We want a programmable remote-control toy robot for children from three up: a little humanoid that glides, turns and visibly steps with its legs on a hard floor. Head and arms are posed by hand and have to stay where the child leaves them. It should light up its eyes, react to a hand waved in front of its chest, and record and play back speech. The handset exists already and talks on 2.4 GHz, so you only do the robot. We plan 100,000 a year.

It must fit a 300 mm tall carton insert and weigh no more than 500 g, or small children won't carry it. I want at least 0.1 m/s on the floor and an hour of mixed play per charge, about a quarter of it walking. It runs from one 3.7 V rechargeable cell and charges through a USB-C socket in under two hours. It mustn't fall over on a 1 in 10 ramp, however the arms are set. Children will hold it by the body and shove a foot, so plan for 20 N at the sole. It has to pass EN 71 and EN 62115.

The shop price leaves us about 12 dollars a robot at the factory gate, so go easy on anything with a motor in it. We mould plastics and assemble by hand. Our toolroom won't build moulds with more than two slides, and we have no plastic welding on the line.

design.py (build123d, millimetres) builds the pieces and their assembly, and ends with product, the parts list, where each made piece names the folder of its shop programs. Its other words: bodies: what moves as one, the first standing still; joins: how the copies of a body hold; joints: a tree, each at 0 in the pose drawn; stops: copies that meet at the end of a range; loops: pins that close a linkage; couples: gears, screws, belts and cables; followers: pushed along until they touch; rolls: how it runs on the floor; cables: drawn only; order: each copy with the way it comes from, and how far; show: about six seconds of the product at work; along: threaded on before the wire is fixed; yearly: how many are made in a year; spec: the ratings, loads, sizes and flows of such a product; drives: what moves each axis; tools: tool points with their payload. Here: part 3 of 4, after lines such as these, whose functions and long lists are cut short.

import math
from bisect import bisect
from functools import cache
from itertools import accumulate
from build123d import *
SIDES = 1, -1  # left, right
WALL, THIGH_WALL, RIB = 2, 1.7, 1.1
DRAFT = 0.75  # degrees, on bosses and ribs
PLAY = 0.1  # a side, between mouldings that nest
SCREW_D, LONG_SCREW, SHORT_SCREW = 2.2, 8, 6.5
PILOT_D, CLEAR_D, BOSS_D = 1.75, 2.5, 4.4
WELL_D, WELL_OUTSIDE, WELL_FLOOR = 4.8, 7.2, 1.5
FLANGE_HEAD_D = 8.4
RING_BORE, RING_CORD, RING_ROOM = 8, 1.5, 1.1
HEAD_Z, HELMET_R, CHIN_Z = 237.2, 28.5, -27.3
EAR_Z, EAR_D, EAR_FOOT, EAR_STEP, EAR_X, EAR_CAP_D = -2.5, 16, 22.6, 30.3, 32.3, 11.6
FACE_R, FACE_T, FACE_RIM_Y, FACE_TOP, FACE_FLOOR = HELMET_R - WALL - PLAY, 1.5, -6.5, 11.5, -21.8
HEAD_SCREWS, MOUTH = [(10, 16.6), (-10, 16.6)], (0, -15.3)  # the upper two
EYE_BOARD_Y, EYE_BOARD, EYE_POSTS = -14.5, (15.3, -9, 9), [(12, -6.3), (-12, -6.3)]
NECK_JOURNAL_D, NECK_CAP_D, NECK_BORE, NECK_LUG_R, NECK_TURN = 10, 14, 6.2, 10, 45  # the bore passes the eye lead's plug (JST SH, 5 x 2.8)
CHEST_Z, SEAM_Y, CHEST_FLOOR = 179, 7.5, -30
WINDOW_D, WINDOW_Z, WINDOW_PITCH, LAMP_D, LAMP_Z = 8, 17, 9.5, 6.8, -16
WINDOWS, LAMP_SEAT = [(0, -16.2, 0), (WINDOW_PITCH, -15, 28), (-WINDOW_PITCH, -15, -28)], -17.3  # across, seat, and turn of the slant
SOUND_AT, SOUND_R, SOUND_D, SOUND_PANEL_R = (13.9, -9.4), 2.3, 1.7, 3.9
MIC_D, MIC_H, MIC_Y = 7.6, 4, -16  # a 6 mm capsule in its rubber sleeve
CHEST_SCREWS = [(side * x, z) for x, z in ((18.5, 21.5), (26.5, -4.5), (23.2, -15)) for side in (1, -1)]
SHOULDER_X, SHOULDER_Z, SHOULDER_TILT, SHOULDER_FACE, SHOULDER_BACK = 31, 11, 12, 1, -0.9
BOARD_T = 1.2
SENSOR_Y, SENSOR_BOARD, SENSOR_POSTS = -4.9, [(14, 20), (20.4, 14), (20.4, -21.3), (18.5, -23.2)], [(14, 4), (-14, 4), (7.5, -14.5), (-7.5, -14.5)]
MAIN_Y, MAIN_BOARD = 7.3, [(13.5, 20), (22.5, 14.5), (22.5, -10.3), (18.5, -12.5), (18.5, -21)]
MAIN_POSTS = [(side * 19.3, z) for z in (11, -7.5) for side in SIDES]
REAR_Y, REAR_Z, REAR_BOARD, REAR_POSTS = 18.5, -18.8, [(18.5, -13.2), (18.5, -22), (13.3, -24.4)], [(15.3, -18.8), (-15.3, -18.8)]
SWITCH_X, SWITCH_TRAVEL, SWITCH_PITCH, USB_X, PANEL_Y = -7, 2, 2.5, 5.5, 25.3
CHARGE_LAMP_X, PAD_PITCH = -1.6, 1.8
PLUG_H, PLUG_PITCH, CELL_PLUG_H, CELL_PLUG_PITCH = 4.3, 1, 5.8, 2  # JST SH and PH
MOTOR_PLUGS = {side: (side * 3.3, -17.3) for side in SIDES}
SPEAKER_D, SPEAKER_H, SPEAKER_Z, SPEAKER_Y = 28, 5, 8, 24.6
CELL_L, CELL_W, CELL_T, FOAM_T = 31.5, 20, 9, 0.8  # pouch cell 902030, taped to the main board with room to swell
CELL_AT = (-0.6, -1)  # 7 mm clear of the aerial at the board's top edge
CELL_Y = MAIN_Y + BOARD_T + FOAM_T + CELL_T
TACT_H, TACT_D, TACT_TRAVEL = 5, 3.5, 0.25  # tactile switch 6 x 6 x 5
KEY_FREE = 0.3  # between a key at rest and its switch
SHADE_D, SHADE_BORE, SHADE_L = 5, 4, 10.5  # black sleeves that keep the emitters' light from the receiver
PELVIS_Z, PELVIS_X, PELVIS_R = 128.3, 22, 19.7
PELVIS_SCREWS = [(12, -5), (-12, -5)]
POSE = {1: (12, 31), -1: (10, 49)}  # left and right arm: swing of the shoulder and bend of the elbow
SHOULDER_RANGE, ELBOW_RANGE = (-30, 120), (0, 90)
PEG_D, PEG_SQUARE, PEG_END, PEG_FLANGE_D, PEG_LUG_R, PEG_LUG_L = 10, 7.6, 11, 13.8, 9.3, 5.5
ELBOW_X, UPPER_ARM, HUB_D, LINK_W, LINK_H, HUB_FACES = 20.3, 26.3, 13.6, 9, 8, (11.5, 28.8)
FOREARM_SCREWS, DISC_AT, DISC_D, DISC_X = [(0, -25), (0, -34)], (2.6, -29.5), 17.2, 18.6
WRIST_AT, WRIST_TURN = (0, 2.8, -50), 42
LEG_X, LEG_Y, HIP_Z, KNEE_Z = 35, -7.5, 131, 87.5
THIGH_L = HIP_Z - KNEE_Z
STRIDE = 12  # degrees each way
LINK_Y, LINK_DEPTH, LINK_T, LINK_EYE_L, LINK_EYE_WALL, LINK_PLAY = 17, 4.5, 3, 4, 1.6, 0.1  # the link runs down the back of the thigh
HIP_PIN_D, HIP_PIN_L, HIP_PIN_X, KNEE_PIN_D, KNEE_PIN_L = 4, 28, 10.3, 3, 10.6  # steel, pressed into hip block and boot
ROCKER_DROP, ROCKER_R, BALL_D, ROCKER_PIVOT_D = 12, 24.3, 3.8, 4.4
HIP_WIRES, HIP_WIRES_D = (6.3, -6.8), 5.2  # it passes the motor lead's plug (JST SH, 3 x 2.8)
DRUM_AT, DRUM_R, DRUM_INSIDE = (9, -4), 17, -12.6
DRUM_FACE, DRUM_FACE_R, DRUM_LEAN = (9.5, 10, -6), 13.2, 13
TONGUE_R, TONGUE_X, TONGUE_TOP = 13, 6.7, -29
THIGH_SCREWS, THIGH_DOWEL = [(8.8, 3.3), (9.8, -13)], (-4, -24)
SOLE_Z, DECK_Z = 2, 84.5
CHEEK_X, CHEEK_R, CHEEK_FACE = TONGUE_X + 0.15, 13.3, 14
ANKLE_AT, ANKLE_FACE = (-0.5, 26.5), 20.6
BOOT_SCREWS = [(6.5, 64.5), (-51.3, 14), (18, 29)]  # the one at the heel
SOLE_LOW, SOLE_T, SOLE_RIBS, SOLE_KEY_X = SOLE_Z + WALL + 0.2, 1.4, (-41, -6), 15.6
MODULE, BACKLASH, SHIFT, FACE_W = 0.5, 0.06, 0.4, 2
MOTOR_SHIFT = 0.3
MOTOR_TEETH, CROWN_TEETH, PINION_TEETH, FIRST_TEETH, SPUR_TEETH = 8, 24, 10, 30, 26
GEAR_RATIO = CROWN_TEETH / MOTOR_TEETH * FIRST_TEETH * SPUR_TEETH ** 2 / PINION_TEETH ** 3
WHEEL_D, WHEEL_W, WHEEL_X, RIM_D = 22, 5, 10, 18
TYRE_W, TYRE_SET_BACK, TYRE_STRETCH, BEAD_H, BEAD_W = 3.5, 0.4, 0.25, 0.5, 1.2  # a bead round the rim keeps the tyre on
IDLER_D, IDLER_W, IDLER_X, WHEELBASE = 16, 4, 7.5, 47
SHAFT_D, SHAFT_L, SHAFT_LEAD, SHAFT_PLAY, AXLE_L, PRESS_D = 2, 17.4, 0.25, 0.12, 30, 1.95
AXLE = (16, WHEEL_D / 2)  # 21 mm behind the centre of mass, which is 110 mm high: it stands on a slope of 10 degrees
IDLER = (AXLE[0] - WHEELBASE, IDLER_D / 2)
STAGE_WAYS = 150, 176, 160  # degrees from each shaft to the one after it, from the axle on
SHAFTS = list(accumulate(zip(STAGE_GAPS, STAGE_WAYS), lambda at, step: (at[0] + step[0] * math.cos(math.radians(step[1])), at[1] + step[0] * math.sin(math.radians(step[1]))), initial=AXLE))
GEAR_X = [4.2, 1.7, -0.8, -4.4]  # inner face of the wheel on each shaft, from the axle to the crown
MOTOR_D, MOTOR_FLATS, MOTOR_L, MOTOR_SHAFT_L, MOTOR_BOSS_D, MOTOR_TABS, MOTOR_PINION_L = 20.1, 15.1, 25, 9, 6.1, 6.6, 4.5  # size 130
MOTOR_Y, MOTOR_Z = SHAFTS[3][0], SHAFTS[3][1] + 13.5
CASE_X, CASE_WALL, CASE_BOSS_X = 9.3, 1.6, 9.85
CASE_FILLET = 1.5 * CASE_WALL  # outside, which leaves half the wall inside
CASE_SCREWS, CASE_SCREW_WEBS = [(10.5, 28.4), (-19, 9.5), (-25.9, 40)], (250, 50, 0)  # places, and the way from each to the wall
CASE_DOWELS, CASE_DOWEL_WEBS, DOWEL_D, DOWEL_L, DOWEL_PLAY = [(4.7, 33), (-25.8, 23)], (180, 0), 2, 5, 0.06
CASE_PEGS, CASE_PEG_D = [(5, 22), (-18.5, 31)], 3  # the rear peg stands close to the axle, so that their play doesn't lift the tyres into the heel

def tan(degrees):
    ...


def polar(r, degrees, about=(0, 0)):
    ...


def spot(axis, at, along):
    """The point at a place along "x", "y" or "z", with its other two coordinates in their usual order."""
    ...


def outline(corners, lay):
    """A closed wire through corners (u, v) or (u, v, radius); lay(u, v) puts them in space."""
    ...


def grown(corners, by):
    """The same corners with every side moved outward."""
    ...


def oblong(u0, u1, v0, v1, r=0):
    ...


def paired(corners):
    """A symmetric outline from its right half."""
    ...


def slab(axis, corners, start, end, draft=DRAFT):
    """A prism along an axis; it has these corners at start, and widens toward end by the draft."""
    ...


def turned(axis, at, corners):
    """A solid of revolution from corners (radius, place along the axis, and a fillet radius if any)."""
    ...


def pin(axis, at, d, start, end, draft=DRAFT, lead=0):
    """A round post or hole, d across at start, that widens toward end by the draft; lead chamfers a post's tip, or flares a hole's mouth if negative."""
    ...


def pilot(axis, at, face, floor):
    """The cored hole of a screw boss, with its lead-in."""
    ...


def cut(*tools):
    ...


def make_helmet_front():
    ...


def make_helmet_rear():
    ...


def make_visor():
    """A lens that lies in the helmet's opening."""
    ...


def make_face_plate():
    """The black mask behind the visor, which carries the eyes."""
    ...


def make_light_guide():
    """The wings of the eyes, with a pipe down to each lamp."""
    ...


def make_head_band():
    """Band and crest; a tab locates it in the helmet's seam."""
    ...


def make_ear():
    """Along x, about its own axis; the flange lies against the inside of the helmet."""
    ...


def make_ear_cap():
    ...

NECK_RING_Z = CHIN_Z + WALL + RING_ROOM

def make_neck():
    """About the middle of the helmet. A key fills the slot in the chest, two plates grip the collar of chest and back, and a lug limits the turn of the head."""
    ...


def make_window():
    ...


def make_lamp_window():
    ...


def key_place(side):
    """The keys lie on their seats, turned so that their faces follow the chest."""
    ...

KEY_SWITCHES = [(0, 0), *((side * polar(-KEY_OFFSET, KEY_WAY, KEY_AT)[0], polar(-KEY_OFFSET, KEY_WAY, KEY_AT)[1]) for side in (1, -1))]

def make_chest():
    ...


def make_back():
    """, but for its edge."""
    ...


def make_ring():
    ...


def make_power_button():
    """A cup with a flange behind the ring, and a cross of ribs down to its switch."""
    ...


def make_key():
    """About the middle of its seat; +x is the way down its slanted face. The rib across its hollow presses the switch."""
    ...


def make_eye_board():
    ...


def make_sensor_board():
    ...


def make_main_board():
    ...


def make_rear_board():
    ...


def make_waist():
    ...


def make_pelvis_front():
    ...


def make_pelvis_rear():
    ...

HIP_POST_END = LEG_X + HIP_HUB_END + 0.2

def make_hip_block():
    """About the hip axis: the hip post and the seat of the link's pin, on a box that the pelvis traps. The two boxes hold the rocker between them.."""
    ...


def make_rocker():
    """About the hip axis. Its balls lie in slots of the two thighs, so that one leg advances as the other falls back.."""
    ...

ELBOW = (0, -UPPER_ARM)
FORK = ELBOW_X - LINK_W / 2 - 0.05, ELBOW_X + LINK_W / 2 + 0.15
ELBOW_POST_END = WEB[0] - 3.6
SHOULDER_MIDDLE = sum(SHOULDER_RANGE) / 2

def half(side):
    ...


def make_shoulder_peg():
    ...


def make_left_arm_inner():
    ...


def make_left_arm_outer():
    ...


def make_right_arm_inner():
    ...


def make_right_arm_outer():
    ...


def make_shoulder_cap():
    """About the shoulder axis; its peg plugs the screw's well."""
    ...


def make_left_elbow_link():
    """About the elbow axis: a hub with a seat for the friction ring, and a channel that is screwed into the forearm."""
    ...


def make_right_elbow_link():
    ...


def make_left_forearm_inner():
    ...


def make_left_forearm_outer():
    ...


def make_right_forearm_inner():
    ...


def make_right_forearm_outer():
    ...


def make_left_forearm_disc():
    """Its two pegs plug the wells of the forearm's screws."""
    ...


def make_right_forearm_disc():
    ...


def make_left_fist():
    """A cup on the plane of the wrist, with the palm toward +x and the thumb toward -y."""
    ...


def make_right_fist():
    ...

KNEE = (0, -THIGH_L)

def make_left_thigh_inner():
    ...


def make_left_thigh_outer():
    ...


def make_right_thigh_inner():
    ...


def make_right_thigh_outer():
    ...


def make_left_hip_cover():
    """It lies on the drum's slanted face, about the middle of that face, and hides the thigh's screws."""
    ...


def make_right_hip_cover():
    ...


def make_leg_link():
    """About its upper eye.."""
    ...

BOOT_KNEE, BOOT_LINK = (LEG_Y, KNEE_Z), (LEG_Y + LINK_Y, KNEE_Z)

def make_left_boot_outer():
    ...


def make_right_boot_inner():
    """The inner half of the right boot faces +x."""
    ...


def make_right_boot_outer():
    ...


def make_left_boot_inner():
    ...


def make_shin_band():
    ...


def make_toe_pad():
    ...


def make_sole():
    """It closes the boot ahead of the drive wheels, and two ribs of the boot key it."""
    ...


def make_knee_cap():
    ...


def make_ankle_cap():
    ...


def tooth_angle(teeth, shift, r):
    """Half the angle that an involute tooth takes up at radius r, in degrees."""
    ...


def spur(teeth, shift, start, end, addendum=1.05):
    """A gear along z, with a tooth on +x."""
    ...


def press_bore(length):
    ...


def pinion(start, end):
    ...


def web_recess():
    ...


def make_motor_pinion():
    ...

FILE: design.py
def crown_tooth(r, root, tip):
    """The section of a crown tooth at radius r, where it meets the motor's pinion as a rack would."""
    rolling = r * MOTOR_TEETH / CROWN_TEETH
    flank = math.tan(math.acos(MODULE * MOTOR_TEETH / 2 * math.cos(math.radians(20)) / rolling))
    thick = rolling * math.radians(360 / MOTOR_TEETH - 2 * tooth_angle(MOTOR_TEETH, MOTOR_SHIFT, rolling)) - 2.5 * BACKLASH
    sides = [(min(thick / 2 + (-GEAR_X[3] - z - rolling) * flank, 0.65), z) for z in (root, tip)]
    return outline(paired(sides), lambda y, z: Vector(r, y, z))


def make_crown_gear():
    disc, length = -GEAR_X[3] - 2.75, GEAR_X[2] + FACE_W + 0.3 - GEAR_X[3]
    with BuildPart() as gear:
        Cylinder(7.1, disc, align=(Align.CENTER, Align.CENTER, Align.MIN))
        with PolarLocations(0, CROWN_TEETH):
            add(Solid.make_loft([crown_tooth(r, disc - 0.05, disc + 0.95) for r in (5.9, 6.8)], ruled=True))
        add(pinion(disc, length))
        cut(press_bore(length), web_recess())
    return gear.part


def cluster(teeth, shift):
    length = GEAR_X[0] - GEAR_X[1] + FACE_W + 0.3
    with BuildPart() as gear:
        add([spur(teeth, shift, 0, FACE_W), pinion(FACE_W, length)])
        cut(press_bore(length), web_recess())
    return gear.part


def make_first_gear():
    return cluster(FIRST_TEETH, -SHIFT)


def make_second_gear():
    return cluster(SPUR_TEETH, 0)


def make_axle_gear():
    hub = CASE_X - CASE_WALL - 0.15 - GEAR_X[0]
    with BuildPart() as gear:
        add([spur(SPUR_TEETH, 0, 0, FACE_W + 0.3), pin("z", (0, 0), 4.6, hub, FACE_W, 1)])
        cut(press_bore(hub), web_recess())
    return gear.part


def shaft(length, d=SHAFT_D):
    with BuildPart() as rod:
        Cylinder(d / 2, length)
        chamfer(rod.edges().filter_by(GeomType.CIRCLE), SHAFT_LEAD)
    return rod.part


def make_hip_pin():
    """Its knurl lies at the -z end."""
    return shaft(HIP_PIN_L, HIP_PIN_D)


def make_knee_pin():
    """Its knurl lies at the -z end."""
    return shaft(KNEE_PIN_L, KNEE_PIN_D)


def make_idler_axle():
    return shaft(AXLE_L)


def make_gear_shaft():
    return shaft(SHAFT_L)


def make_axle():
    return shaft(AXLE_L)


def dished_wheel(rim, hub):
    """rim: the corners of its outside, from the inner face to the outer one; hub: the length of the hub."""
    (_, low, *_), (r, high, *_) = rim[0], rim[-1]
    with BuildPart() as wheel:
        add(turned("z", (0, 0), [(0, 0), *([(2.3, 0), (2.4, low)] if low else []), *rim, (r - 1.45, high), (r - 1.55, low + 1.5, 0.5), (2.4, low + 1.5, 0.5), (2.3, hub), (0, hub)]))
        cut(press_bore(hub))
    return wheel.part


def bead(r):
    """The section of the bead round a rim of this radius, about the middle of the tyre."""
    return [(r, -BEAD_W / 2 - BEAD_H / 2), (r + BEAD_H, -BEAD_W / 2 + BEAD_H / 2), (r + BEAD_H, BEAD_W / 2 - BEAD_H / 2), (r, BEAD_W / 2 + BEAD_H / 2)]


def make_wheel():
    r, middle = RIM_D / 2, TYRE_SET_BACK + TYRE_W / 2
    return dished_wheel([(r - 0.02, TYRE_SET_BACK), *((out, middle + z) for out, z in bead(r)), (r - 0.02, TYRE_SET_BACK + TYRE_W, 0.4)], WHEEL_W)


def make_idler():
    return dished_wheel([(IDLER_D / 2, 0, 0.5), (IDLER_D / 2 - 0.05, IDLER_W, 0.4)], IDLER_W)


def make_tyre():
    """It is stretched onto the rim, where it grows by 0.2 mm a side."""
    bore = RIM_D / 2 - TYRE_STRETCH
    with BuildPart() as tyre:
        add(turned("z", (0, 0), [(bore, 0), (WHEEL_D / 2, 0, 0.6), (WHEEL_D / 2, TYRE_W, 0.6), (bore, TYRE_W), *((out, TYRE_W / 2 + z) for out, z in bead(bore)[::-1])]))
    return tyre.part


def case_body(wall=0.0):
    """One half of the gearbox, round the gear train and the motor."""
    motor, top = MOTOR_D / 2 + PLAY + CASE_WALL + 0.1, MOTOR_Z + MOTOR_L + PLAY + CASE_WALL + 0.1
    corners = [(AXLE[0] + 9.1, SOLE_Z, 8.3), (AXLE[0] + 9.1, 19.2, 6), (MOTOR_Y + motor, 28, 2), (MOTOR_Y + motor, top, 2.6), (MOTOR_Y - motor, top, 2.6),
               (MOTOR_Y - motor, 17, 6), (SHAFTS[2][0] - 8.9, 6.5, 7), (AXLE[0] - 8.5, 6.5, 1), (AXLE[0] - 5.8, SOLE_Z, 3)]
    with BuildPart() as case:
        add(slab("x", grown(corners, -wall), -0.3 * (wall > 0), CASE_X - wall, -DRAFT))
        fillet(case.faces().sort_by(Axis.X)[-1].edges(), CASE_FILLET - wall)
    return case.part


def motor_ways(more=0.0):
    """Openings for the motor's two bearings and its terminals."""
    top = MOTOR_Z + MOTOR_L
    return [pin("z", (0, MOTOR_Y), MOTOR_BOSS_D + 2 * (PLAY + more), MOTOR_Z - 2.5, MOTOR_Z + 1, 0),
            slab("x", oblong(MOTOR_Y - 8 - more, MOTOR_Y + 8 + more, top - 1, top + 3), MOTOR_BOSS_D / 2 + PLAY + more, -1, 1)]


def case_shell(faces):
    """faces: how far from the middle the boss of each shaft ends, from the axle to the crown."""
    with BuildPart() as room:
        add(case_body(CASE_WALL))
        cut(slab("x", oblong(MOTOR_Y - 14, MOTOR_Y + 14, MOTOR_Z - PLAY - RIB, MOTOR_Z - PLAY - 0.08), -1, CASE_X),  # the motor's seat
            *(pin("x", at, 4.2, face, CASE_X) for at, face in zip(SHAFTS, faces)))
    with BuildPart() as case:
        add(case_body())
        cut(room.part)
        add([*(pin("x", at, 4.4, CASE_BOSS_X, CASE_X - 0.5, 5) for at in SHAFTS), *(pin("x", at, CASE_PEG_D, CASE_X + 3, CASE_X - 0.5, lead=0.3) for at in CASE_PEGS)])
        cut(*motor_ways(), *(pin("x", at, SHAFT_D + SHAFT_PLAY, face - 0.01, CASE_BOSS_X + 1 if at == AXLE else SHAFT_L / 2 + 0.15, 0, -0.35) for at, face in zip(SHAFTS, faces)))
    return case.part


def case_lugs(places, ways, d, high):
    """Lugs outside the case, each with a web to its wall."""
    return [pin("x", at, d, 0, high, -DRAFT) + slab("x", [polar(1.2, way + 90, at), polar(1.2, way - 90, at), polar(1.2, way - 90, polar(6, way, at)), polar(1.2, way + 90, polar(6, way, at))], 0, min(high, 5), -DRAFT)
            - case_body(CASE_WALL / 2) for at, way in zip(places, ways)]


def make_gearbox_lid():
    """It finds the two dowels 3 mm before it meets the shafts."""
    inside = CASE_X - CASE_WALL
    with BuildPart() as lid:
        add(case_shell([inside, *[inside - 1] * 3]))
        add([*case_lugs(CASE_SCREWS, CASE_SCREW_WEBS, 5.4, WELL_FLOOR), *case_lugs(CASE_DOWELS, CASE_DOWEL_WEBS, BOSS_D, DOWEL_L - 1)])
        cut(*(pin("x", at, CLEAR_D, -1, 3, 0) for at in CASE_SCREWS), *(pin("x", at, DOWEL_D + DOWEL_PLAY, -0.01, DOWEL_L, 0, -0.3) for at in CASE_DOWELS))
    return lid.part


def make_gearbox_case():
    """Its long bosses stand the shafts upright for the lid, and set the depth of the crown and of the first gear."""
    with BuildPart() as case:
        add(case_shell([0.4 - GEAR_X[2], 0.4 - GEAR_X[2], 0.15 - GEAR_X[2], 0.1 - GEAR_X[3]]))
        add([*case_lugs(CASE_SCREWS, CASE_SCREW_WEBS, BOSS_D + 0.2, 7), *case_lugs(CASE_DOWELS, CASE_DOWEL_WEBS, BOSS_D, 2)])
        add([pin("x", at, DOWEL_D, -DOWEL_L, 0.5, 0, 0.5) for at in CASE_DOWELS])
        cut(*(pilot("x", at, 0, 8) for at in CASE_SCREWS))
        mirror(about=Plane.YZ, mode=Mode.REPLACE)
    return case.part


# ---------------------------------------------------------------- bought parts

def tapping_screw(length, flange_d=0.0):
    """ST 2.2, pan head with a cross recess."""
    r = SCREW_D / 2
    head = [(flange_d / 2, 0), (flange_d / 2, 0.6), (2.1, 0.6)] if flange_d else [(2.1, 0)]
    with BuildPart() as screw:
        add(turned("z", (0, 0), [(0, -length), (0.2, -length), (r, 1.76 - length), (r, 0), *head, (2.1, 1.05), (1.4, 1.83), (0, 1.83)]))
        cut(*(slab(axis, paired([(1.2, 1.9), (0.3, 0.6)]), -0.22, 0.22, 0) for axis in "xy"))
    return screw.part


def make_long_screw():
    return tapping_screw(LONG_SCREW)


def make_short_screw():
    return tapping_screw(SHORT_SCREW)


def make_flange_screw():
    return tapping_screw(LONG_SCREW, FLANGE_HEAD_D)


def o_ring(bore):
    with BuildPart() as ring:
        Torus((bore + RING_CORD) / 2, RING_CORD / 2)
    return ring.part


def make_friction_ring():
    return o_ring(RING_BORE)


def make_shoulder_ring():
    return o_ring(PEG_D)


def make_motor():
    """Its front lies on z = 0, and the shaft points up."""
    with BuildPart() as motor:
        for less, length in ((0, MOTOR_L - 5), (1, MOTOR_L)):  # can and end cap
            with BuildSketch():
                Circle((MOTOR_D - less) / 2)
                Rectangle(MOTOR_D, MOTOR_FLATS - less, mode=Mode.INTERSECT)
            extrude(amount=-length)
        fillet(motor.faces().sort_by(Axis.Z)[-1].edges(), 0.9)
        add(pin("z", (0, 0), MOTOR_BOSS_D, -MOTOR_L - 1.5, 1.6, 0))
        with Locations(*[(side * MOTOR_TABS, 0, -MOTOR_L - 1.5) for side in SIDES]):
            Box(0.4, 2, 3)
        cut(pin("z", (0, 0), SHAFT_D + 0.04, -2.6, 2, 0))
    return motor.part


def make_motor_shaft():
    with BuildPart() as rotor:
        add(pin("z", (0, 0), SHAFT_D, MOTOR_SHAFT_L, -2.5, 0, 0.2))
    return rotor.part


def make_cell():
    """The pouch, with its protection board at the +x end."""
    with BuildPart() as cell:
        add(slab("x", oblong(-CELL_W / 2, CELL_W / 2, 0, CELL_T, 1.2), -CELL_L / 2, CELL_L / 2 - 4.5, 0))
        add(slab("x", oblong(0.75 - CELL_W / 2, CELL_W / 2 - 0.75, 0.2, CELL_T - 0.2, 0.5), CELL_L / 2 - 4.5, CELL_L / 2, 0))
    return cell.part


def make_cell_pad():
    with BuildPart() as pad:
        Box(22, 15, FOAM_T, align=(Align.CENTER, Align.CENTER, Align.MIN))
    return pad.part


def make_speaker():
    """Its gasket lies on z = 0, and it speaks upward."""
    r = SPEAKER_D / 2
    with BuildPart() as speaker:
        add(turned("z", (0, 0), [(0, -SPEAKER_H), (6.75, -SPEAKER_H, 0.5), (6.75, -3.1), (11.4, -3.1), (11.7, -1.1), (r, -1.1), (r, 0), (r - 2, 0), (r - 2, -0.35), (9.2, -0.35), (4.9, -1.75), (0, -0.55)]))
        add(slab("z", oblong(-2.5, 2.5, -10.7, -7), -3.9, -3, 0))  # terminals
    return speaker.part


def make_microphone():
    with BuildPart() as capsule:
        add(turned("z", (0, 0), [(0, 0), (3, 0, 0.15), (3, 2.7, 0.25), (2.2, 2.7), (2.2, 2.9), (0, 2.9)]))
        add([pin("z", (side * 1.1, 0), 1.3, -0.2, 0, 0) for side in SIDES])  # solder pads
    return capsule.part


def make_microphone_sleeve():
    with BuildPart() as sleeve:
        add(turned("z", (0, 0), [(2.95, 0), (MIC_D / 2, 0), (MIC_D / 2, MIC_H, 0.3), (2.4, MIC_H), (2.4, MIC_H - 0.7), (2.95, MIC_H - 0.7)]))
    return sleeve.part


def make_key_switch():
    with BuildPart() as switch:
        Box(6, 6, 3.5, align=(Align.CENTER, Align.CENTER, Align.MIN))
        with GridLocations(7, 4.5, 2, 2):  # terminals
            Box(2, 0.7, 0.3, align=(Align.CENTER, Align.CENTER, Align.MIN))
        cut(pin("z", (0, 0), TACT_D + 0.2, 2.7 - TACT_TRAVEL, 4, 0))
    return switch.part


def make_key_plunger():
    with BuildPart() as plunger:
        add(pin("z", (0, 0), TACT_D, TACT_H, 2.7, 0, 0.15))
    return plunger.part


def make_shade():
    with BuildPart() as sleeve:
        add(pin("z", (0, 0), SHADE_D, 0, SHADE_L, 0))
        cut(pin("z", (0, 0), SHADE_BORE, -1, SHADE_L + 1, 0))
    return sleeve.part


def make_motor_capacitor():
    """It lies on the motor's end, with a lead to each terminal."""
    level = -MOTOR_L - 2.6
    with BuildPart() as capacitor:
        add([turned("z", (0, 0), [(0, level + 0.6), (2.2, level + 0.6, 0.6), (2.2, level - 1, 0.6), (0, level - 1)]), pin("x", (0, level), 0.5, 0.2 - MOTOR_TABS, MOTOR_TABS - 0.2, 0)])
    return capacitor.part


def make_slide_switch():
    with BuildPart() as switch:
        Box(8.5, 3.7, 3.5, align=(Align.CENTER, Align.CENTER, Align.MIN))
        with GridLocations(SWITCH_PITCH, 0, 3, 1):  # pins
            Box(0.6, 0.4, 3.2, align=(Align.CENTER, Align.CENTER, Align.MAX))
        cut(slab("z", oblong(-1 - SWITCH_TRAVEL / 2, 1 + SWITCH_TRAVEL / 2, -0.85, 0.85), 2.5, 4, 0))
    return switch.part


def make_switch_lever():
    with BuildPart() as lever:
        add(slab("z", oblong(-1, 1, -0.75, 0.75), 2.55, 8.5, 0))
    return lever.part

# ---------------------------------------------------------------- places

def facing(way, at, along):
    """A frame at a place on an axis, with its z toward "+x", "-y" and so on."""
    axis = way[1]
    return Plane(spot(axis, at, along), x_dir=(0, 1, 0) if axis == "x" else (1, 0, 0), z_dir=spot(axis, (0, 0), int(way[0] + "1"))).location


def outward(side, at, along):
    return facing(half(side), at, side * along)


def point(place, *local):
    return [round(v, 3) for v in (place * Pos(*local)).position]


def direction(place, *local):
    return [round(v, 5) for v in (place * Pos(*local)).position - place.position]


def meshed(phase, teeth, way):
    """How far a wheel stands off having a gap on the way to its pinion, in teeth."""
    return 0.5 - (way - phase) * teeth / 360


HEAD, TORSO, PELVIS, HIPS = Pos(0, 0, HEAD_Z), Pos(0, 0, CHEST_Z), Pos(0, 0, PELVIS_Z), Pos(0, LEG_Y, HIP_Z)
ABOUT_Y, ABOUT_Z = ({1: Rot(), -1: turn} for turn in (Rot(0, 180, 0), Rot(0, 0, 180)))  # these take a shared piece to the right side
SOCKET = {side: TORSO * Pos(side * SHOULDER_X, 0, SHOULDER_Z) * Rot(0, -side * SHOULDER_TILT, 0) for side in SIDES}
ARM = {side: SOCKET[side] * Rot(-POSE[side][0], 0, 0) for side in SIDES}
FOREARM = {side: ARM[side] * Pos(side * ELBOW_X, *ELBOW) * Rot(-POSE[side][1], 0, 0) for side in SIDES}
HAND = {side: FOREARM[side] * Pos(side * WRIST_AT[0], *WRIST_AT[1:]) * Rot(0, side * (180 + WRIST_TURN), 0) for side in SIDES}
LEG, FOOT = {side: Pos(side * LEG_X, 0, 0) * HIPS for side in SIDES}, {side: Pos(side * LEG_X, 0, 0) for side in SIDES}
COVER = {side: LEG[side] * Plane((side * DRUM_FACE[0], *DRUM_FACE[1:]), x_dir=(0, side, 0), z_dir=(side, 0, tan(DRUM_LEAN))).location for side in SIDES}
EYE_PLACE = HEAD * facing("-y", (0, 0), EYE_BOARD_Y + BOARD_T)
SENSOR_PLACE, MAIN_PLACE = (TORSO * facing("-y", (0, 0), y + BOARD_T) for y in (SENSOR_Y, MAIN_Y))
REAR_PLACE = TORSO * facing("+y", (0, 0), REAR_Y - BOARD_T) * Rot(0, 0, 180)
KEY_PLACES = [SENSOR_PLACE * Pos(*at, BOARD_T) for at in KEY_SWITCHES]
SWITCH_PLACE = REAR_PLACE * Pos(-SWITCH_X, REAR_Z, BOARD_T)
SPEAKER_PLACE, CELL_PLACE = TORSO * facing("+y", (0, SPEAKER_Z), SPEAKER_Y), TORSO * facing("-y", CELL_AT, CELL_Y)
MIC_PLACE = TORSO * facing("-y", SOUND_AT, MIC_Y + MIC_H)

# Each gear is turned until its teeth lie in the gaps of the one before
WHEEL_TEETH = SPUR_TEETH, SPUR_TEETH, FIRST_TEETH
PHASES = list(accumulate(zip(WHEEL_TEETH, STAGE_WAYS), lambda phase, stage: stage[1] + 180 - meshed(phase, *stage) * 360 / PINION_TEETH, initial=0))
GEAR_PLACES = [facing("+x", at, x) * Rot(0, 0, phase) for at, x, phase in zip(SHAFTS, GEAR_X, PHASES)]
MOTOR_PLACE = facing("-z", (0, MOTOR_Y), MOTOR_Z) * Rot(0, 0, 90)
PINION_PLACE = Pos(0, MOTOR_Y, MOTOR_Z - MOTOR_SHAFT_L) * Rot(0, 0, 180 + meshed(PHASES[3], CROWN_TEETH, 90) * 360 / MOTOR_TEETH)

if __name__ == "__main__":
    long_screw, short_screw, flange_screw, friction_ring = make_long_screw(), make_short_screw(), make_flange_screw(), make_friction_ring()
    ear, ear_cap, window, key, key_switch, key_plunger = make_ear(), make_ear_cap(), make_window(), make_key(), make_key_switch(), make_key_plunger()
    shoulder_peg, shoulder_cap, hip_block, leg_link = make_shoulder_peg(), make_shoulder_cap(), make_hip_block(), make_leg_link()
    shin_band, toe_pad, sole, knee_cap, ankle_cap = make_shin_band(), make_toe_pad(), make_sole(), make_knee_cap(), make_ankle_cap()
    gearbox_case, gearbox_lid, motor, motor_shaft, motor_pinion = make_gearbox_case(), make_gearbox_lid(), make_motor(), make_motor_shaft(), make_motor_pinion()
    crown_gear, first_gear, second_gear, axle_gear = make_crown_gear(), make_first_gear(), make_second_gear(), make_axle_gear()
    gear_shaft, axle, wheel, tyre, idler = make_gear_shaft(), make_axle(), make_wheel(), make_tyre(), make_idler()
    shoulder_ring, shade, idler_axle, motor_capacitor = make_shoulder_ring(), make_shade(), make_idler_axle(), make_motor_capacitor()
    hip_pin, knee_pin = make_hip_pin(), make_knee_pin()
    assembly = Compound(children=[
        TORSO * make_chest(),  # Chest-1
        TORSO * make_back(),  # Back-1
        *[TORSO * facing("+y", at, SEAM_Y + WELL_FLOOR) * long_screw for at in CHEST_SCREWS],  # Chest screw
        TORSO * make_ring(),  # Ring-1
        TORSO * make_power_button(),  # Power button-1
        *[TORSO * key_place(side) * key for side in SIDES],  # Key
        *[TORSO * Pos(x, seat, WINDOW_Z) * Rot(0, turn, 0) * window for x, seat, turn in WINDOWS],  # Window
        TORSO * Pos(0, LAMP_SEAT, LAMP_Z) * Rot(0, 180, 0) * make_lamp_window(),  # Lamp window-1
        MIC_PLACE * make_microphone_sleeve(),  # Microphone sleeve-1
        MIC_PLACE * Pos(0, 0, 0.6) * make_microphone(),  # Microphone-1
        SENSOR_PLACE * make_sensor_board(),  # Sensor board-1
        *[SENSOR_PLACE * Pos(side * WINDOW_PITCH, WINDOW_Z, BOARD_T) * shade for side in SIDES],  # Shade
        *[place * key_switch for place in KEY_PLACES],  # Key switch
        *[place * key_plunger for place in KEY_PLACES],  # Key plunger
        *[SENSOR_PLACE * facing("-z", at, 0) * short_screw for at in SENSOR_POSTS],  # Sensor board screw
        MAIN_PLACE * make_main_board(),  # Main board-1
        *[MAIN_PLACE * Pos(*at, BOARD_T) * short_screw for at in MAIN_POSTS],  # Main board screw
        REAR_PLACE * make_rear_board(),  # Rear board-1
        SWITCH_PLACE * make_slide_switch(),  # Slide switch-1
        SWITCH_PLACE * Pos(-SWITCH_TRAVEL / 2, 0, 0) * make_switch_lever(),  # Switch lever-1
        *[REAR_PLACE * facing("-z", at, 0) * short_screw for at in REAR_POSTS],  # Rear board screw
        SPEAKER_PLACE * make_speaker(),  # Speaker-1
        CELL_PLACE * make_cell(),  # Cell-1
        CELL_PLACE * Pos(0, 0, CELL_T) * make_cell_pad(),  # Cell pad-1

        HEAD * make_neck(),  # Neck-1
        HEAD * Pos(0, 0, NECK_RING_Z - RING_ROOM / 2) * shoulder_ring,  # Neck ring-1
        HEAD * make_helmet_front(),  # Helmet front-1
        HEAD * make_helmet_rear(),  # Helmet rear-1
        *[HEAD * facing("+y", at, FACE_RIM_Y + WELL_FLOOR) * long_screw for at in (*HEAD_SCREWS, MOUTH)],  # Helmet screw
        HEAD * make_visor(),  # Visor-1
        HEAD * make_face_plate(),  # Face plate-1
        HEAD * make_light_guide(),  # Light guide-1
        EYE_PLACE * make_eye_board(),  # Eye board-1
        *[EYE_PLACE * facing("-z", at, 0) * short_screw for at in EYE_POSTS],  # Eye board screw
        HEAD * make_head_band(),  # Head band-1
        *[HEAD * Pos(0, 0, EAR_Z) * ABOUT_Z[side] * ear for side in SIDES],  # Ear
        *[HEAD * outward(side, (0, EAR_Z), EAR_X - 0.8) * ear_cap for side in SIDES],  # Ear cap

        *[ARM[side] * Rot(SHOULDER_MIDDLE, 0, 0) * ABOUT_Y[side] * shoulder_peg for side in SIDES],  # Shoulder peg
        *[ARM[side] * outward(side, (0, 0), SHOULDER_BACK - RING_ROOM / 2) * shoulder_ring for side in SIDES],  # Shoulder ring
        ARM[1] * make_left_arm_inner(),  # Left arm inner-1
        ARM[1] * make_left_arm_outer(),  # Left arm outer-1
        ARM[-1] * make_right_arm_inner(),  # Right arm inner-1
        ARM[-1] * make_right_arm_outer(),  # Right arm outer-1
        *[ARM[side] * outward(side, (0, 0), PEG_END + 2 * WELL_FLOOR) * long_screw for side in SIDES],  # Shoulder screw
        *[ARM[side] * ABOUT_Z[side] * shoulder_cap for side in SIDES],  # Shoulder cap
        *[ARM[side] * outward(-side, ELBOW, WELL_FLOOR - ELBOW_POST_END) * long_screw for side in SIDES],  # Elbow screw
        *[ARM[side] * outward(side, ELBOW, FORK[1] - RING_ROOM / 2) * friction_ring for side in SIDES],  # Elbow ring
        FOREARM[1] * make_left_elbow_link(),  # Left elbow link-1
        FOREARM[1] * make_left_forearm_inner(),  # Left forearm inner-1
        FOREARM[1] * make_left_forearm_outer(),  # Left forearm outer-1
        FOREARM[1] * Pos(DISC_X, *DISC_AT) * make_left_forearm_disc(),  # Left forearm disc-1
        HAND[1] * make_left_fist(),  # Left fist-1
        FOREARM[-1] * make_right_elbow_link(),  # Right elbow link-1
        FOREARM[-1] * make_right_forearm_inner(),  # Right forearm inner-1
        FOREARM[-1] * make_right_forearm_outer(),  # Right forearm outer-1
        FOREARM[-1] * Pos(-DISC_X, *DISC_AT) * make_right_forearm_disc(),  # Right forearm disc-1
        HAND[-1] * make_right_fist(),  # Right fist-1
        *[FOREARM[side] * outward(side, at, LINK_W / 2 + WELL_FLOOR) * long_screw for side in SIDES for at in FOREARM_SCREWS],  # Forearm screw

        PELVIS * make_waist(),  # Waist-1
        PELVIS * make_pelvis_front(),  # Pelvis front-1
        PELVIS * make_pelvis_rear(),  # Pelvis rear-1
        *[PELVIS * facing("+y", at, WELL_FLOOR) * long_screw for at in PELVIS_SCREWS],  # Pelvis screw
        *[HIPS * ABOUT_Y[side] * hip_block for side in SIDES],  # Hip block
        *[HIPS * outward(side, (0, 0), HIP_POST_END) * flange_screw for side in SIDES],  # Hip screw
        HIPS * make_rocker(),  # Rocker-1

        LEG[1] * make_left_thigh_inner(),  # Left thigh inner-1
        LEG[1] * make_left_thigh_outer(),  # Left thigh outer-1
        COVER[1] * make_left_hip_cover(),  # Left hip cover-1
        LEG[-1] * make_right_thigh_inner(),  # Right thigh inner-1
        LEG[-1] * make_right_thigh_outer(),  # Right thigh outer-1
        COVER[-1] * make_right_hip_cover(),  # Right hip cover-1
        *[LEG[side] * outward(side, at, WELL_FLOOR) * long_screw for side in SIDES for at in THIGH_SCREWS],  # Thigh screw
        *[LEG[side] * Pos(0, LINK_Y, 0) * leg_link for side in SIDES],  # Leg link
        *[HIPS * outward(side, (LINK_Y, 0), HIP_PIN_X + HIP_PIN_L / 2) * hip_pin for side in SIDES],  # Hip pin
        *[FOOT[side] * outward(-side, BOOT_LINK, 0) * knee_pin for side in SIDES],  # Knee pin

        FOOT[1] * make_left_boot_outer(),  # Left boot outer-1
        FOOT[1] * make_left_boot_inner(),  # Left boot inner-1
        FOOT[-1] * make_right_boot_outer(),  # Right boot outer-1
        FOOT[-1] * make_right_boot_inner(),  # Right boot inner-1
        *[FOOT[side] * outward(-side, at, WELL_FLOOR) * long_screw for side in SIDES for at in BOOT_SCREWS],  # Boot screw
        *[FOOT[side] * outward(-side, BOOT_KNEE, CHEEK_X + WELL_FLOOR) * long_screw for side in SIDES],  # Knee screw
        *[FOOT[side] * shin_band for side in SIDES],  # Shin band
        *[FOOT[side] * toe_pad for side in SIDES],  # Toe pad
        *[FOOT[side] * outward(side, BOOT_KNEE, CHEEK_FACE) * knee_cap for side in SIDES],  # Knee cap
        *[FOOT[side] * outward(side, ANKLE_AT, ANKLE_FACE) * ankle_cap for side in SIDES],  # Ankle cap
        *[FOOT[side] * Pos(0, 0, SOLE_LOW) * sole for side in SIDES],  # Sole

        *[FOOT[side] * gearbox_case for side in SIDES],  # Gearbox case
        *[FOOT[side] * gearbox_lid for side in SIDES],  # Gearbox lid
        *[FOOT[side] * facing("+x", at, WELL_FLOOR) * long_screw for side in SIDES for at in CASE_SCREWS],  # Gearbox screw
        *[FOOT[side] * MOTOR_PLACE * motor for side in SIDES],  # Motor
        *[FOOT[side] * MOTOR_PLACE * motor_shaft for side in SIDES],  # Motor shaft
        *[FOOT[side] * MOTOR_PLACE * motor_capacitor for side in SIDES],  # Motor capacitor
        *[FOOT[side] * PINION_PLACE * motor_pinion for side in SIDES],  # Motor pinion
        *[FOOT[side] * GEAR_PLACES[3] * crown_gear for side in SIDES],  # Crown gear
        *[FOOT[side] * GEAR_PLACES[2] * first_gear for side in SIDES],  # First gear
        *[FOOT[side] * GEAR_PLACES[1] * second_gear for side in SIDES],  # Second gear
        *[FOOT[side] * GEAR_PLACES[0] * axle_gear for side in SIDES],  # Axle gear
        *[FOOT[side] * facing("+x", at, 0) * gear_shaft for side in SIDES for at in SHAFTS[1:]],  # Gear shaft
        *[FOOT[side] * facing("+x", AXLE, 0) * axle for side in SIDES],  # Axle
        *[FOOT[side] * facing("+x", IDLER, 0) * idler_axle for side in SIDES],  # Idler axle
        *[FOOT[side] * outward(way, AXLE, WHEEL_X) * wheel for side in SIDES for way in SIDES],  # Wheel
        *[FOOT[side] * outward(way, AXLE, WHEEL_X + TYRE_SET_BACK) * tyre for side in SIDES for way in SIDES],  # Tyre
        *[FOOT[side] * outward(way, IDLER, IDLER_X) * idler for side in SIDES for way in SIDES],  # Idler
    ])


# ---------------------------------------------------------------- product

WHITE, TEAL, BLACK, GREY, BEIGE, NATURAL = "white plastic", "#6fe0cd plastic", "black plastic", "#8d8d8f plastic", "#ddd6c8 plastic", "#efece0 plastic"
HANDS = {1: "Left", -1: "Right"}
OUT = {side: [side, 0, 0] for side in SIDES}

FRONT, REAR, UP, DOWN = [0, -1, 0], [0, 1, 0], [0, 0, 1], [0, 0, -1]


def made(material, finish, *names, **more):
    return {name: {"folder": name.lower().replace(" ", "_"), "material": material, "finish": finish, **more} for name in names}


def bought(what, *names, **more):
    return {name: {"bought": what, **more} for name in names}


def handed(*names):
    return [f"{hand} {name}" for hand in HANDS.values() for name in names]


def copies(name, count):
    return [f"{name}-{k + 1}" for k in range(count)]


def share(side, name, count):
    """The copies of a piece that one limb has."""
    return copies(name, 2 * count)[count * (side < 0):][:count]


def own(side, name):
    """A limb's copy: of its own mirrored piece if the name is in lower case, or else of a shared one."""
    return f"{HANDS[side]} {name}-1" if name.islower() else share(side, name, 1)[0]


def of(side, name):
    return f"{HANDS[side].lower()} {name}"


def running_gear(side):
    return share(side, "Gear shaft", 3), [own(side, "Axle"), own(side, "Idler axle")], *(share(side, name, 2) for name in ("Wheel", "Tyre", "Idler"))


def put(what, way=None, travel=None):
    return {"put": [what] if isinstance(what, str) else what, **({"from": way, "travel": travel} if way else {})}


def group(name, *steps):
    return {"group": name, "steps": list(steps)}


def hinge(name, on, moves, at, axis, **more):
    return {"name": name, "type": "hinge", "on": on, "moves": moves, "at": at, "axis": axis, **more}


PIECES = {
    **made("ABS", WHITE, "Chest", "Neck", "Helmet front", "Helmet rear", "Pelvis front", "Pelvis rear", "Hip block", "Sole",
           *handed("arm inner", "forearm inner", "forearm outer", "fist", "boot inner", "boot outer")),
    **made("ABS", TEAL, "Back", "Ring", "Key", "Head band", "Ear", "Toe pad", *handed("arm outer", "thigh inner", "thigh outer")),
    **made("ABS", TEAL, "Shin band", flexible=True),  # a strap of 1.2 mm that springs into its recess
    **made("ABS", BLACK, "Power button", "Face plate", "Ear cap", "Shoulder cap", "Knee cap", "Ankle cap", *handed("forearm disc")),
    **made("ABS", GREY, "Waist"),
    **made("ABS", BEIGE, *handed("hip cover")),
    **made("acetal (POM)", BEIGE, *handed("elbow link")),
    **made("acetal (POM)", GREY, "Leg link"),
    **made("PC", BLACK, "Window"),
    **made("PC", "#202428 smoked plastic", "Lamp window"),  # tinted so deep that it looks black, but the red lamp shines through
    **made("PC", "#202428 smoked clear plastic", "Visor"),
    **made("PC", "clear", "Light guide"),
    **made("acetal (POM)", NATURAL, "Shoulder peg", "Rocker", "Motor pinion", "Crown gear", "First gear", "Second gear", "Axle gear", "Gearbox case", "Gearbox lid", "Wheel", "Idler"),
    **made("TPE", "black rubber", "Tyre"),
    **made("cold-heading steel C10C", "nickel steel", "Gear shaft", "Axle", "Idler axle", "Hip pin", "Knee pin"),
    **made("FR4", "green", "Eye board", "Sensor board", "Main board", "Rear board"),
    **bought(f"TAPPING {SCREW_D}x{LONG_SCREW}", *(f"{place} screw" for place in ("Chest", "Helmet", "Shoulder", "Elbow", "Forearm", "Pelvis", "Thigh", "Boot", "Knee", "Gearbox"))),
    **bought(f"TAPPING {SCREW_D}x{SHORT_SCREW}", *(f"{place} board screw" for place in ("Eye", "Sensor", "Main", "Rear"))),
    **bought("washer-head tapping screw ST 2.2 x 8, cross recess", "Hip screw", material="steel", finish="zinc steel", grams=0.55,
             threads=[{"male": True, "d": SCREW_D, "pitch": -1, "from": [0, 0, 0], "to": [0, 0, -LONG_SCREW]}]),
    **bought(f"ORING {RING_BORE}x{RING_CORD}", "Elbow ring"),
    **bought(f"ORING {PEG_D}x{RING_CORD}", "Neck ring", "Shoulder ring"),
    **bought("small brushed DC motor 130, 3.7 V, 13000 rpm, knurled shaft", "Motor", material="steel", finish="zinc steel", grams=16.6),
    **bought("small brushed DC motor 130, 3.7 V, 13000 rpm, knurled shaft", "Motor shaft", material="steel", finish="steel", grams=0.3),
    **bought("ceramic disc capacitor 100 nF 50 V", "Motor capacitor", material="ceramic", finish="#c8782a plastic", grams=0.1),
    **bought("high-rate lithium polymer pouch cell 902030, 3.7 V, 500 mAh, 5 A, charge 0.5 A, with two leads and a protection board that has its own thermistor", "Cell",
             material="aluminium", finish="blue plastic", grams=11),
    **bought("double-sided foam tape 22 x 15 x 0.8", "Cell pad", material="foam", finish="black rubber", grams=0.05),
    **bought("black PVC sleeving 4 x 5, cut to 10.5", "Shade", material="PVC", finish=BLACK, grams=0.1),
    **bought("Mylar-cone toy speaker, 28 mm, 8 ohm, 0.5 W", "Speaker", material="steel", finish="blackened steel", grams=5.5),
    **bought("electret microphone capsule 6 x 2.7, solder pads", "Microphone", material="aluminium", finish=BLACK, grams=0.2),
    **bought("rubber sleeve for a 6 mm microphone capsule", "Microphone sleeve", material="rubber", finish="black rubber", grams=0.1),
    **bought("tactile switch 6 x 6 x 5, surface mount, 12 V 50 mA", "Key switch", material="PA6", finish=BLACK, grams=0.2),
    **bought("tactile switch 6 x 6 x 5, surface mount, 12 V 50 mA", "Key plunger", material="PA6", finish=BLACK, grams=0.03),
    **bought("slide switch SPDT 8.5 x 3.7, lever 5", "Slide switch", material="steel", finish="steel", grams=0.3),
    **bought("slide switch SPDT 8.5 x 3.7, lever 5", "Switch lever", material="PA6", finish=BLACK, grams=0.03),
}

KEYS = dict(zip(("power", "record", "play"), zip(("Power button-1", *copies("Key", 2)), copies("Key plunger", 3), copies("Key switch", 3), KEY_PLACES)))
BODIES = {
    "torso": ["Chest-1"],
    "head": ["Helmet front-1", "Helmet rear-1", "Visor-1", "Face plate-1", "Light guide-1", "Eye board-1", "Head band-1",
             *copies("Helmet screw", 3), *copies("Eye board screw", 2), *copies("Ear", 2), *copies("Ear cap", 2)],
    "rocker": ["Rocker-1"],
    "switch lever": ["Switch lever-1"],
    **{f"{name} {part}": [copy] for name, copy_of in KEYS.items() for part, copy in zip(("key", "plunger"), copy_of)},
}
JOINS = [
    *([piece, "Chest-1", "glue"] for piece in ("Ring-1", "Lamp window-1", *copies("Window", 3))),
    ["Microphone sleeve-1", "Chest-1", "press"], ["Microphone-1", "Microphone sleeve-1", "press"], ["Speaker-1", "Back-1", "glue"], ["Cell pad-1", "Cell-1", "glue"], ["Cell pad-1", "Main board-1", "glue"],
    ["Slide switch-1", "Rear board-1", "solder"], *([switch, "Sensor board-1", "solder"] for switch in copies("Key switch", 3)),
    *([shade, "Sensor board-1", "glue"] for shade in copies("Shade", 2)),
    ["Visor-1", "Helmet front-1", "glue"], ["Face plate-1", "Helmet front-1", "glue"], ["Light guide-1", "Face plate-1", "glue"], ["Head band-1", "Helmet rear-1", "glue"],
    *([own(side, "Ear cap"), own(side, "Ear"), "glue"] for side in SIDES),
]
JOINTS = [
    hinge("neck", "torso", "head", point(HEAD, 0, 0, CHIN_Z), UP, range=[-NECK_TURN, NECK_TURN], holds_by=["Neck ring-1", "Helmet rear-1"]),
    hinge("rocker", "torso", "rocker", point(HIPS, 0, 0, 0), UP, holds_by="load"),
    {"name": "switch", "type": "slide", "on": "torso", "moves": "switch lever", "at": point(SWITCH_PLACE, 0, 0, 3), "axis": direction(SWITCH_PLACE, 1, 0, 0),
     "range": [0, SWITCH_TRAVEL], "holds_by": ["Switch lever-1", "Slide switch-1"]},
    *({"name": f"{name} {part}", "type": "slide", "on": "torso", "moves": f"{name} {part}", "at": point(place, 0, 0, TACT_H + ahead), "axis": REAR, "range": [0, travel]}
      for name, (*_, place) in KEYS.items() for part, ahead, travel in (("key", 5, KEY_FREE + TACT_TRAVEL), ("plunger", 0, TACT_TRAVEL))),
]
FOLLOWERS = [{"joint": f"{name} plunger", "between": [plunger, cap], "toward": -1} for name, (cap, plunger, *_) in KEYS.items()]
STOPS = [{"joint": "neck", "at": way * NECK_TURN, "between": ["Helmet rear-1", "Neck-1"]} for way in SIDES]
LOOPS, COUPLES, DRIVES, WHEELS = [], [], [], []

# Motor 130: 0.7 mN m rated (0.5 A) at about 7500 rpm behind the 1.5 ohms of cell, fuse and driver. Its 3.7 mN m at standstill (1.9 A) fall to 1.1 at the driver's limit of 0.68 A.
# Four moulded stages pass 60 %: 2.3 N at each foot's tyres and 0.14 m/s. A start spread over 1 s is 0.14 m/s2; the toes lift at 1.9 on the level, and at about 0.4 on the ramp with the arms swung back.
WHEEL_RATED, WHEEL_PEAK, WHEEL_SPEED = (round(value, 3) for value in (0.0007 * GEAR_RATIO * 0.6, 0.0011 * GEAR_RATIO * 0.6, 7500 * 6 / GEAR_RATIO))

for side in SIDES:
    mine = lambda *names, side=side: [own(side, name) for name in names]
    shafts, axles, wheels, tyres, idlers = running_gear(side)
    train = mine("Axle gear", "Second gear", "First gear", "Crown gear", "Motor pinion")
    stages = [of(side, name) for name in ("axle", "second gear", "first gear", "crown gear", "rotor")]
    upper, fore, thigh, link, boot, toe_wheels = (of(side, name) for name in ("upper arm", "forearm", "thigh", "link", "boot", "idlers"))
    BODIES |= {
        upper: mine("arm inner", "arm outer", "Shoulder peg", "Shoulder ring", "Shoulder screw", "Shoulder cap", "Elbow screw", "Elbow ring"),
        fore: [*mine("elbow link", "forearm inner", "forearm outer", "forearm disc", "fist"), *share(side, "Forearm screw", 2)],
        thigh: [*mine("thigh inner", "thigh outer", "hip cover"), *share(side, "Thigh screw", 2)],
        link: mine("Leg link"),
        boot: [*mine("boot outer", "boot inner", "Knee screw", "Shin band", "Toe pad", "Knee cap", "Ankle cap", "Sole", "Gearbox case", "Gearbox lid", "Motor", "Motor capacitor", "Knee pin"),
               *share(side, "Boot screw", 3), *share(side, "Gearbox screw", 3)],
        stages[0]: [axles[0], train[0], *wheels, *tyres],
        **{stage: [gear, rod] for stage, gear, rod in zip(stages[1:], train[1:], (*shafts, own(side, "Motor shaft")))},
        toe_wheels: [axles[1], *idlers],
    }
    JOINS += [
        *([*mine(trim, shell), "glue"] for trim, shell in (("Shoulder cap", "arm outer"), ("forearm disc", "forearm outer"), ("hip cover", "thigh outer"),
                                                          ("Toe pad", "boot outer"), ("Knee cap", "boot outer"), ("Ankle cap", "boot outer"))),  # a spot of cement each: caps over screws are prised off for repair
        [*mine("Shin band", "boot outer"), "snap"], [*mine("Motor capacitor", "Motor"), "solder"], [*mine("Hip pin", "Hip block"), "press"], [*mine("Knee pin", "boot outer"), "press"],
        *([hub, rod, "press"] for hub, rod in (*zip(train, (axles[0], *shafts, own(side, "Motor shaft"))), *zip(tyres, wheels), *((hub, axles[0]) for hub in wheels), *((hub, axles[1]) for hub in idlers))),
    ]
    shoulder, elbow = ([end - now for end in ends] for ends, now in zip((SHOULDER_RANGE, ELBOW_RANGE), POSE[side]))
    across_arm, across_leg = direction(ARM[side], -1, 0, 0), OUT[-1]
    JOINTS += [
        hinge(of(side, "shoulder"), "torso", upper, point(ARM[side], 0, 0, 0), across_arm, range=shoulder, holds_by=[own(side, "Shoulder ring"), "Chest-1"]),
        hinge(of(side, "elbow"), upper, fore, point(FOREARM[side], 0, 0, 0), across_arm, range=elbow, holds_by=mine("Elbow ring", "elbow link")),
        hinge(of(side, "hip"), "torso", thigh, point(LEG[side], -side * 7, 0, 0), across_leg, **({"range": [-STRIDE, STRIDE]} if side > 0 else {}), holds_by="load"),
        hinge(of(side, "knee"), thigh, boot, point(LEG[side], 0, *KNEE), across_leg, holds_by="load"),
        hinge(link, "torso", link, point(LEG[side], 0, LINK_Y, 0), across_leg, holds_by="load"),
        *(hinge(stage, boot, stage, point(FOOT[side], 0, *at), OUT[1]) for stage, at in zip((*stages[:4], toe_wheels), (*SHAFTS, IDLER))),
        hinge(stages[4], boot, stages[4], point(FOOT[side], 0, MOTOR_Y, MOTOR_Z), UP),
    ]
    STOPS += [{"joint": of(side, "shoulder"), "at": end, "between": [own(side, "Shoulder peg"), "Back-1"]} for end in shoulder]
    STOPS += [{"joint": of(side, "elbow"), "at": end, "between": mine("elbow link", "arm inner")} for end in elbow]
    LOOPS += [
        {"between": [link, boot], "at": point(FOOT[side], 0, *BOOT_LINK), "axis": across_leg},
        {"type": "slot", "between": [thigh, "rocker"], "at": point(HIPS, side * ROCKER_R, 0, -ROCKER_DROP), "axis": across_leg, "along": [side * 0.43, 0, 0.9]},
    ]
    ratios = [*(-teeth / PINION_TEETH for teeth in WHEEL_TEETH), CROWN_TEETH / MOTOR_TEETH]
    COUPLES += [{"follows": stages[k + 1], "drive": stages[k], "ratio": ratio, "between": [train[k + 1], train[k]]} for k, ratio in enumerate(ratios)]
    DRIVES += [{"joint": stages[0], "by": mine("Motor", "Motor shaft"), "rated": WHEEL_RATED, "peak": WHEEL_PEAK, "speed": WHEEL_SPEED}]
    WHEELS += [[stages[0], *tyres], [toe_wheels, *idlers]]
STOPS += [{"joint": "left hip", "at": way * STRIDE, "between": ["Left thigh inner-1", "Hip pin-1"]} for way in SIDES]


def leg_steps(side):
    """The gearbox is built on the bench, the thigh round the hip block, and the boot round both."""
    mine, name = lambda *names: [own(side, piece) for piece in names], lambda part: of(side, part)
    shafts, axles, wheels, tyres, idlers = running_gear(side)
    gears = list(zip(("crown", "first", "second", "last"), mine("Crown gear", "First gear", "Second gear", "Axle gear"), (*shafts[::-1], axles[0])))
    return [
        *(group(name(stage), put(rod), put(gear, OUT[1], 25)) for stage, gear, rod in gears),
        group(name("motor"), put(mine("Motor", "Motor shaft")), put(mine("Motor pinion"), DOWN, 8), put(mine("Motor capacitor"), UP, 6)),
        *(group(name(f"wheel {k + 1}"), put(wheels[k]), put(tyres[k], OUT[way], 8)) for k, way in enumerate(SIDES)),
        group(name("gearbox"), put(mine("Gearbox case")), *(put("@" + name(part), OUT[1], 35) for part in ("crown", "motor", "first", "second", "last")),
              put(mine("Gearbox lid"), OUT[1], 25), put(share(side, "Gearbox screw", 3), OUT[1], 20), *(put("@" + name(f"wheel {k + 1}"), OUT[way], 10) for k, way in enumerate(SIDES))),
        group(name("idlers"), put(axles[1]), *(put(idlers[k], OUT[way], 12) for k, way in enumerate(SIDES))),
        group(name("chassis"), put(mine("Sole")), put("@" + name("idlers"), UP, 12), put("@" + name("gearbox"), UP, 25)),
        group(name("outer boot"), put(mine("boot outer")), put(mine("Knee pin"), OUT[-side], 12)),
        group(name("leg"), put(mine("Hip block")), put(mine("Hip pin"), OUT[side], 15), put(mine("thigh inner"), OUT[side], 25), put(mine("Hip screw", "Leg link"), OUT[side], 20), put(mine("thigh outer"), OUT[side], 20),
              put(share(side, "Thigh screw", 2), OUT[side], 20), put(mine("hip cover"), direction(COVER[side], 0, 0, 1), 8), put("@" + name("outer boot"), OUT[side], 30),
              put("@" + name("chassis"), OUT[-side], 45), put(mine("boot inner"), OUT[-side], 30), put([*share(side, "Boot screw", 3), *mine("Knee screw")], OUT[-side], 35),
              put(mine("Shin band"), FRONT, 60), put(mine("Toe pad"), UP, 15), put(mine("Knee cap", "Ankle cap"), OUT[side], 8)),
    ]


def arm_steps(side):
    mine, out, back = lambda *names: [own(side, piece) for piece in names], direction(ARM[side], side, 0, 0), direction(ARM[side], -side, 0, 0)
    return [
        group(of(side, "forearm"), put(mine("forearm inner")), {"put": mine("fist"), "path": [direction(HAND[side], -5 * side, 0, 0), direction(ARM[side], 25 * side, 0, 0)]}, put(mine("elbow link"), out, 20), put(mine("forearm outer"), out, 25),
              put(share(side, "Forearm screw", 2), out, 25), put(mine("forearm disc"), out, 8)),
        group(of(side, "arm"), put(mine("Shoulder peg")), put(mine("Shoulder ring"), out, 18), put(mine("arm inner"), out, 20), put("@" + of(side, "forearm"), out, 45),
              put(mine("Elbow ring"), out, 10), put(mine("arm outer"), out, 25), put(mine("Shoulder screw"), out, 35), put(mine("Elbow screw"), back, 20), put(mine("Shoulder cap"), out, 10)),
    ]


ORDER = [
    *(step for side in SIDES for step in (*leg_steps(side), *arm_steps(side))),
    group("legs", put("@left leg"), put("Rocker-1", OUT[-1], 30), put("@right leg", OUT[-1], 30), put("Waist-1", UP, 15), put("Pelvis front-1", FRONT, 40),
          put("Pelvis rear-1", REAR, 30), put(copies("Pelvis screw", 2), REAR, 30)),
    group("face", put("Face plate-1"), put("Light guide-1", FRONT, 15), put("Eye board-1", REAR, 10), put(copies("Eye board screw", 2), REAR, 15)),
    group("neck", put("Neck-1"), {"put": ["Neck ring-1"], "in_place": "opened"}),  # the ring is stretched over the flange
    group("head", put("Helmet front-1"), put("Visor-1", FRONT, 25), put("@face", REAR, 35), put([*copies("Ear", 2), "@neck"], REAR, 20), put("Helmet rear-1", REAR, 25),
          put(copies("Helmet screw", 3), REAR, 50), put("Head band-1", UP, 35), *(put(own(side, "Ear cap"), OUT[side], 8) for side in SIDES)),
    group("sensors", put("Sensor board-1"), *(put([switch, plunger], FRONT, 8) for _, plunger, switch, _ in KEYS.values()), put(copies("Shade", 2), FRONT, 10)),
    group("controller", put("Main board-1"), put("Cell pad-1", REAR, 5), put("Cell-1", REAR, 5)),
    group("switch board", put("Rear board-1"), put(["Slide switch-1", "Switch lever-1"], REAR, 8)),
    group("microphone", put("Microphone sleeve-1"), put("Microphone-1", REAR, 6)),
    group("back", put("Back-1"), put(["Speaker-1", "@switch board"], FRONT, 30), put(copies("Rear board screw", 2), FRONT, 25), put("@controller", FRONT, 25),
          put(copies("Main board screw", len(MAIN_POSTS)), FRONT, 20)),
    put("Chest-1"), put("Ring-1", FRONT, 10), *(put(piece, REAR, 35) for piece in (*copies("Window", 3), "Lamp window-1", "@microphone", "Power button-1", *copies("Key", 2))), put("@legs", REAR, 45),
    put("@sensors", REAR, 45), put(copies("Sensor board screw", len(SENSOR_POSTS)), REAR, 25), put("@head", REAR, 45), put("@left arm", REAR, 30), put("@right arm", REAR, 30), put("@back", REAR, 30), put(copies("Chest screw", 6), REAR, 35),
]


def lead(d, colours, leaves, arrives, *stations):
    """Wires side by side. A station is a body, a frame, the middle of the lead in that frame, and the step from one wire to the next."""
    ways = {0: [leaves], len(stations) - 1: [arrives]}
    return [{"d": d, "finish": f"{colour} plastic",
             "through": [[on, point(frame, *(Vector(at) + Vector(step) * (k - (len(colours) - 1) / 2))), *ways.get(n, [])] for n, (on, frame, at, step) in enumerate(stations)]}
            for k, colour in enumerate(colours)]


def socket(at, step, height=PLUG_H):
    return "torso", MAIN_PLACE, (*at, BOARD_T + height), step


def pads(on, place, row, height=0.0):
    return on, place, (*(sum(part) / len(row) for part in zip(*row)), height), (PAD_PITCH, 0, 0)


def along(on, frame, *stations, side=1):
    return [(on, frame, (side * at[0], *at[1:]), (side * step[0], *step[1:])) for at, step in stations]


def motor_lead(side):
    """A loop between the boards, then down the waist, through the hip block, through the thigh and its knee, into the boot."""
    thigh, boot = of(side, "thigh"), of(side, "boot")
    return lead(0.8, ("red", "black"), FRONT, DOWN, socket(MOTOR_PLUGS[side], (side * PLUG_PITCH, 0, 0)),
                *along("torso", TORSO, ((3.2, 0, -14.3), (1, 0, 0)), ((4.4, 0.3, -10.3), (0.7, 0, -0.6)), ((7.8, 0.5, -8.8), (0, 0, -0.9)), ((11.2, -0.2, -11.3), (-0.8, 0, -0.4)),
                       ((11.3, -1.8, -19), (-0.9, 0, 0)), ((8, -1, -29), (-0.9, 0, 0)), side=side),
                *along("torso", PELVIS, ((4.6, 2.5, 13), (-0.8, 0.4, 0)), ((1.8, 1, 6), (0, 0.9, 0)), ((1.8, 1, -2), (0, 0.9, 0)), ((4.3, 1.8, -8), (0, 0.9, 0)), ((12, 2.3, -10.3), (0, 0.9, 0)),
                       ((17, 1, -7), (0, 0.9, 0)), ((19.8, -1.2, -4.3), (0, 0.9, 0)), side=side),
                *along(thigh, LEG[side], ((DRUM_INSIDE + 1.5, *HIP_WIRES), (0, 0.9, 0)), ((-6.3, 5, -10), (0.5, 0.8, 0)), ((-4.2, 2.5, -22), (0.9, 0, 0)), ((-2, -2.5, -32), (0.9, 0, 0)),
                       ((-1.5, -6.5, -41), (0.9, 0, 0)), ((-1.3, -5.5, -49), (0.9, 0, 0)), ((-1.2, -2.3, -THIGH_L - TONGUE_R + 1), (0.9, 0, 0)), side=side),
                *along(boot, FOOT[side], ((-0.7, MOTOR_Y + 0.5, MOTOR_Z + MOTOR_L + 9.5), (0.5, 6, 0)), ((0, MOTOR_Y, MOTOR_Z + MOTOR_L + 3), (0, 2 * MOTOR_TABS, 0)), side=side))
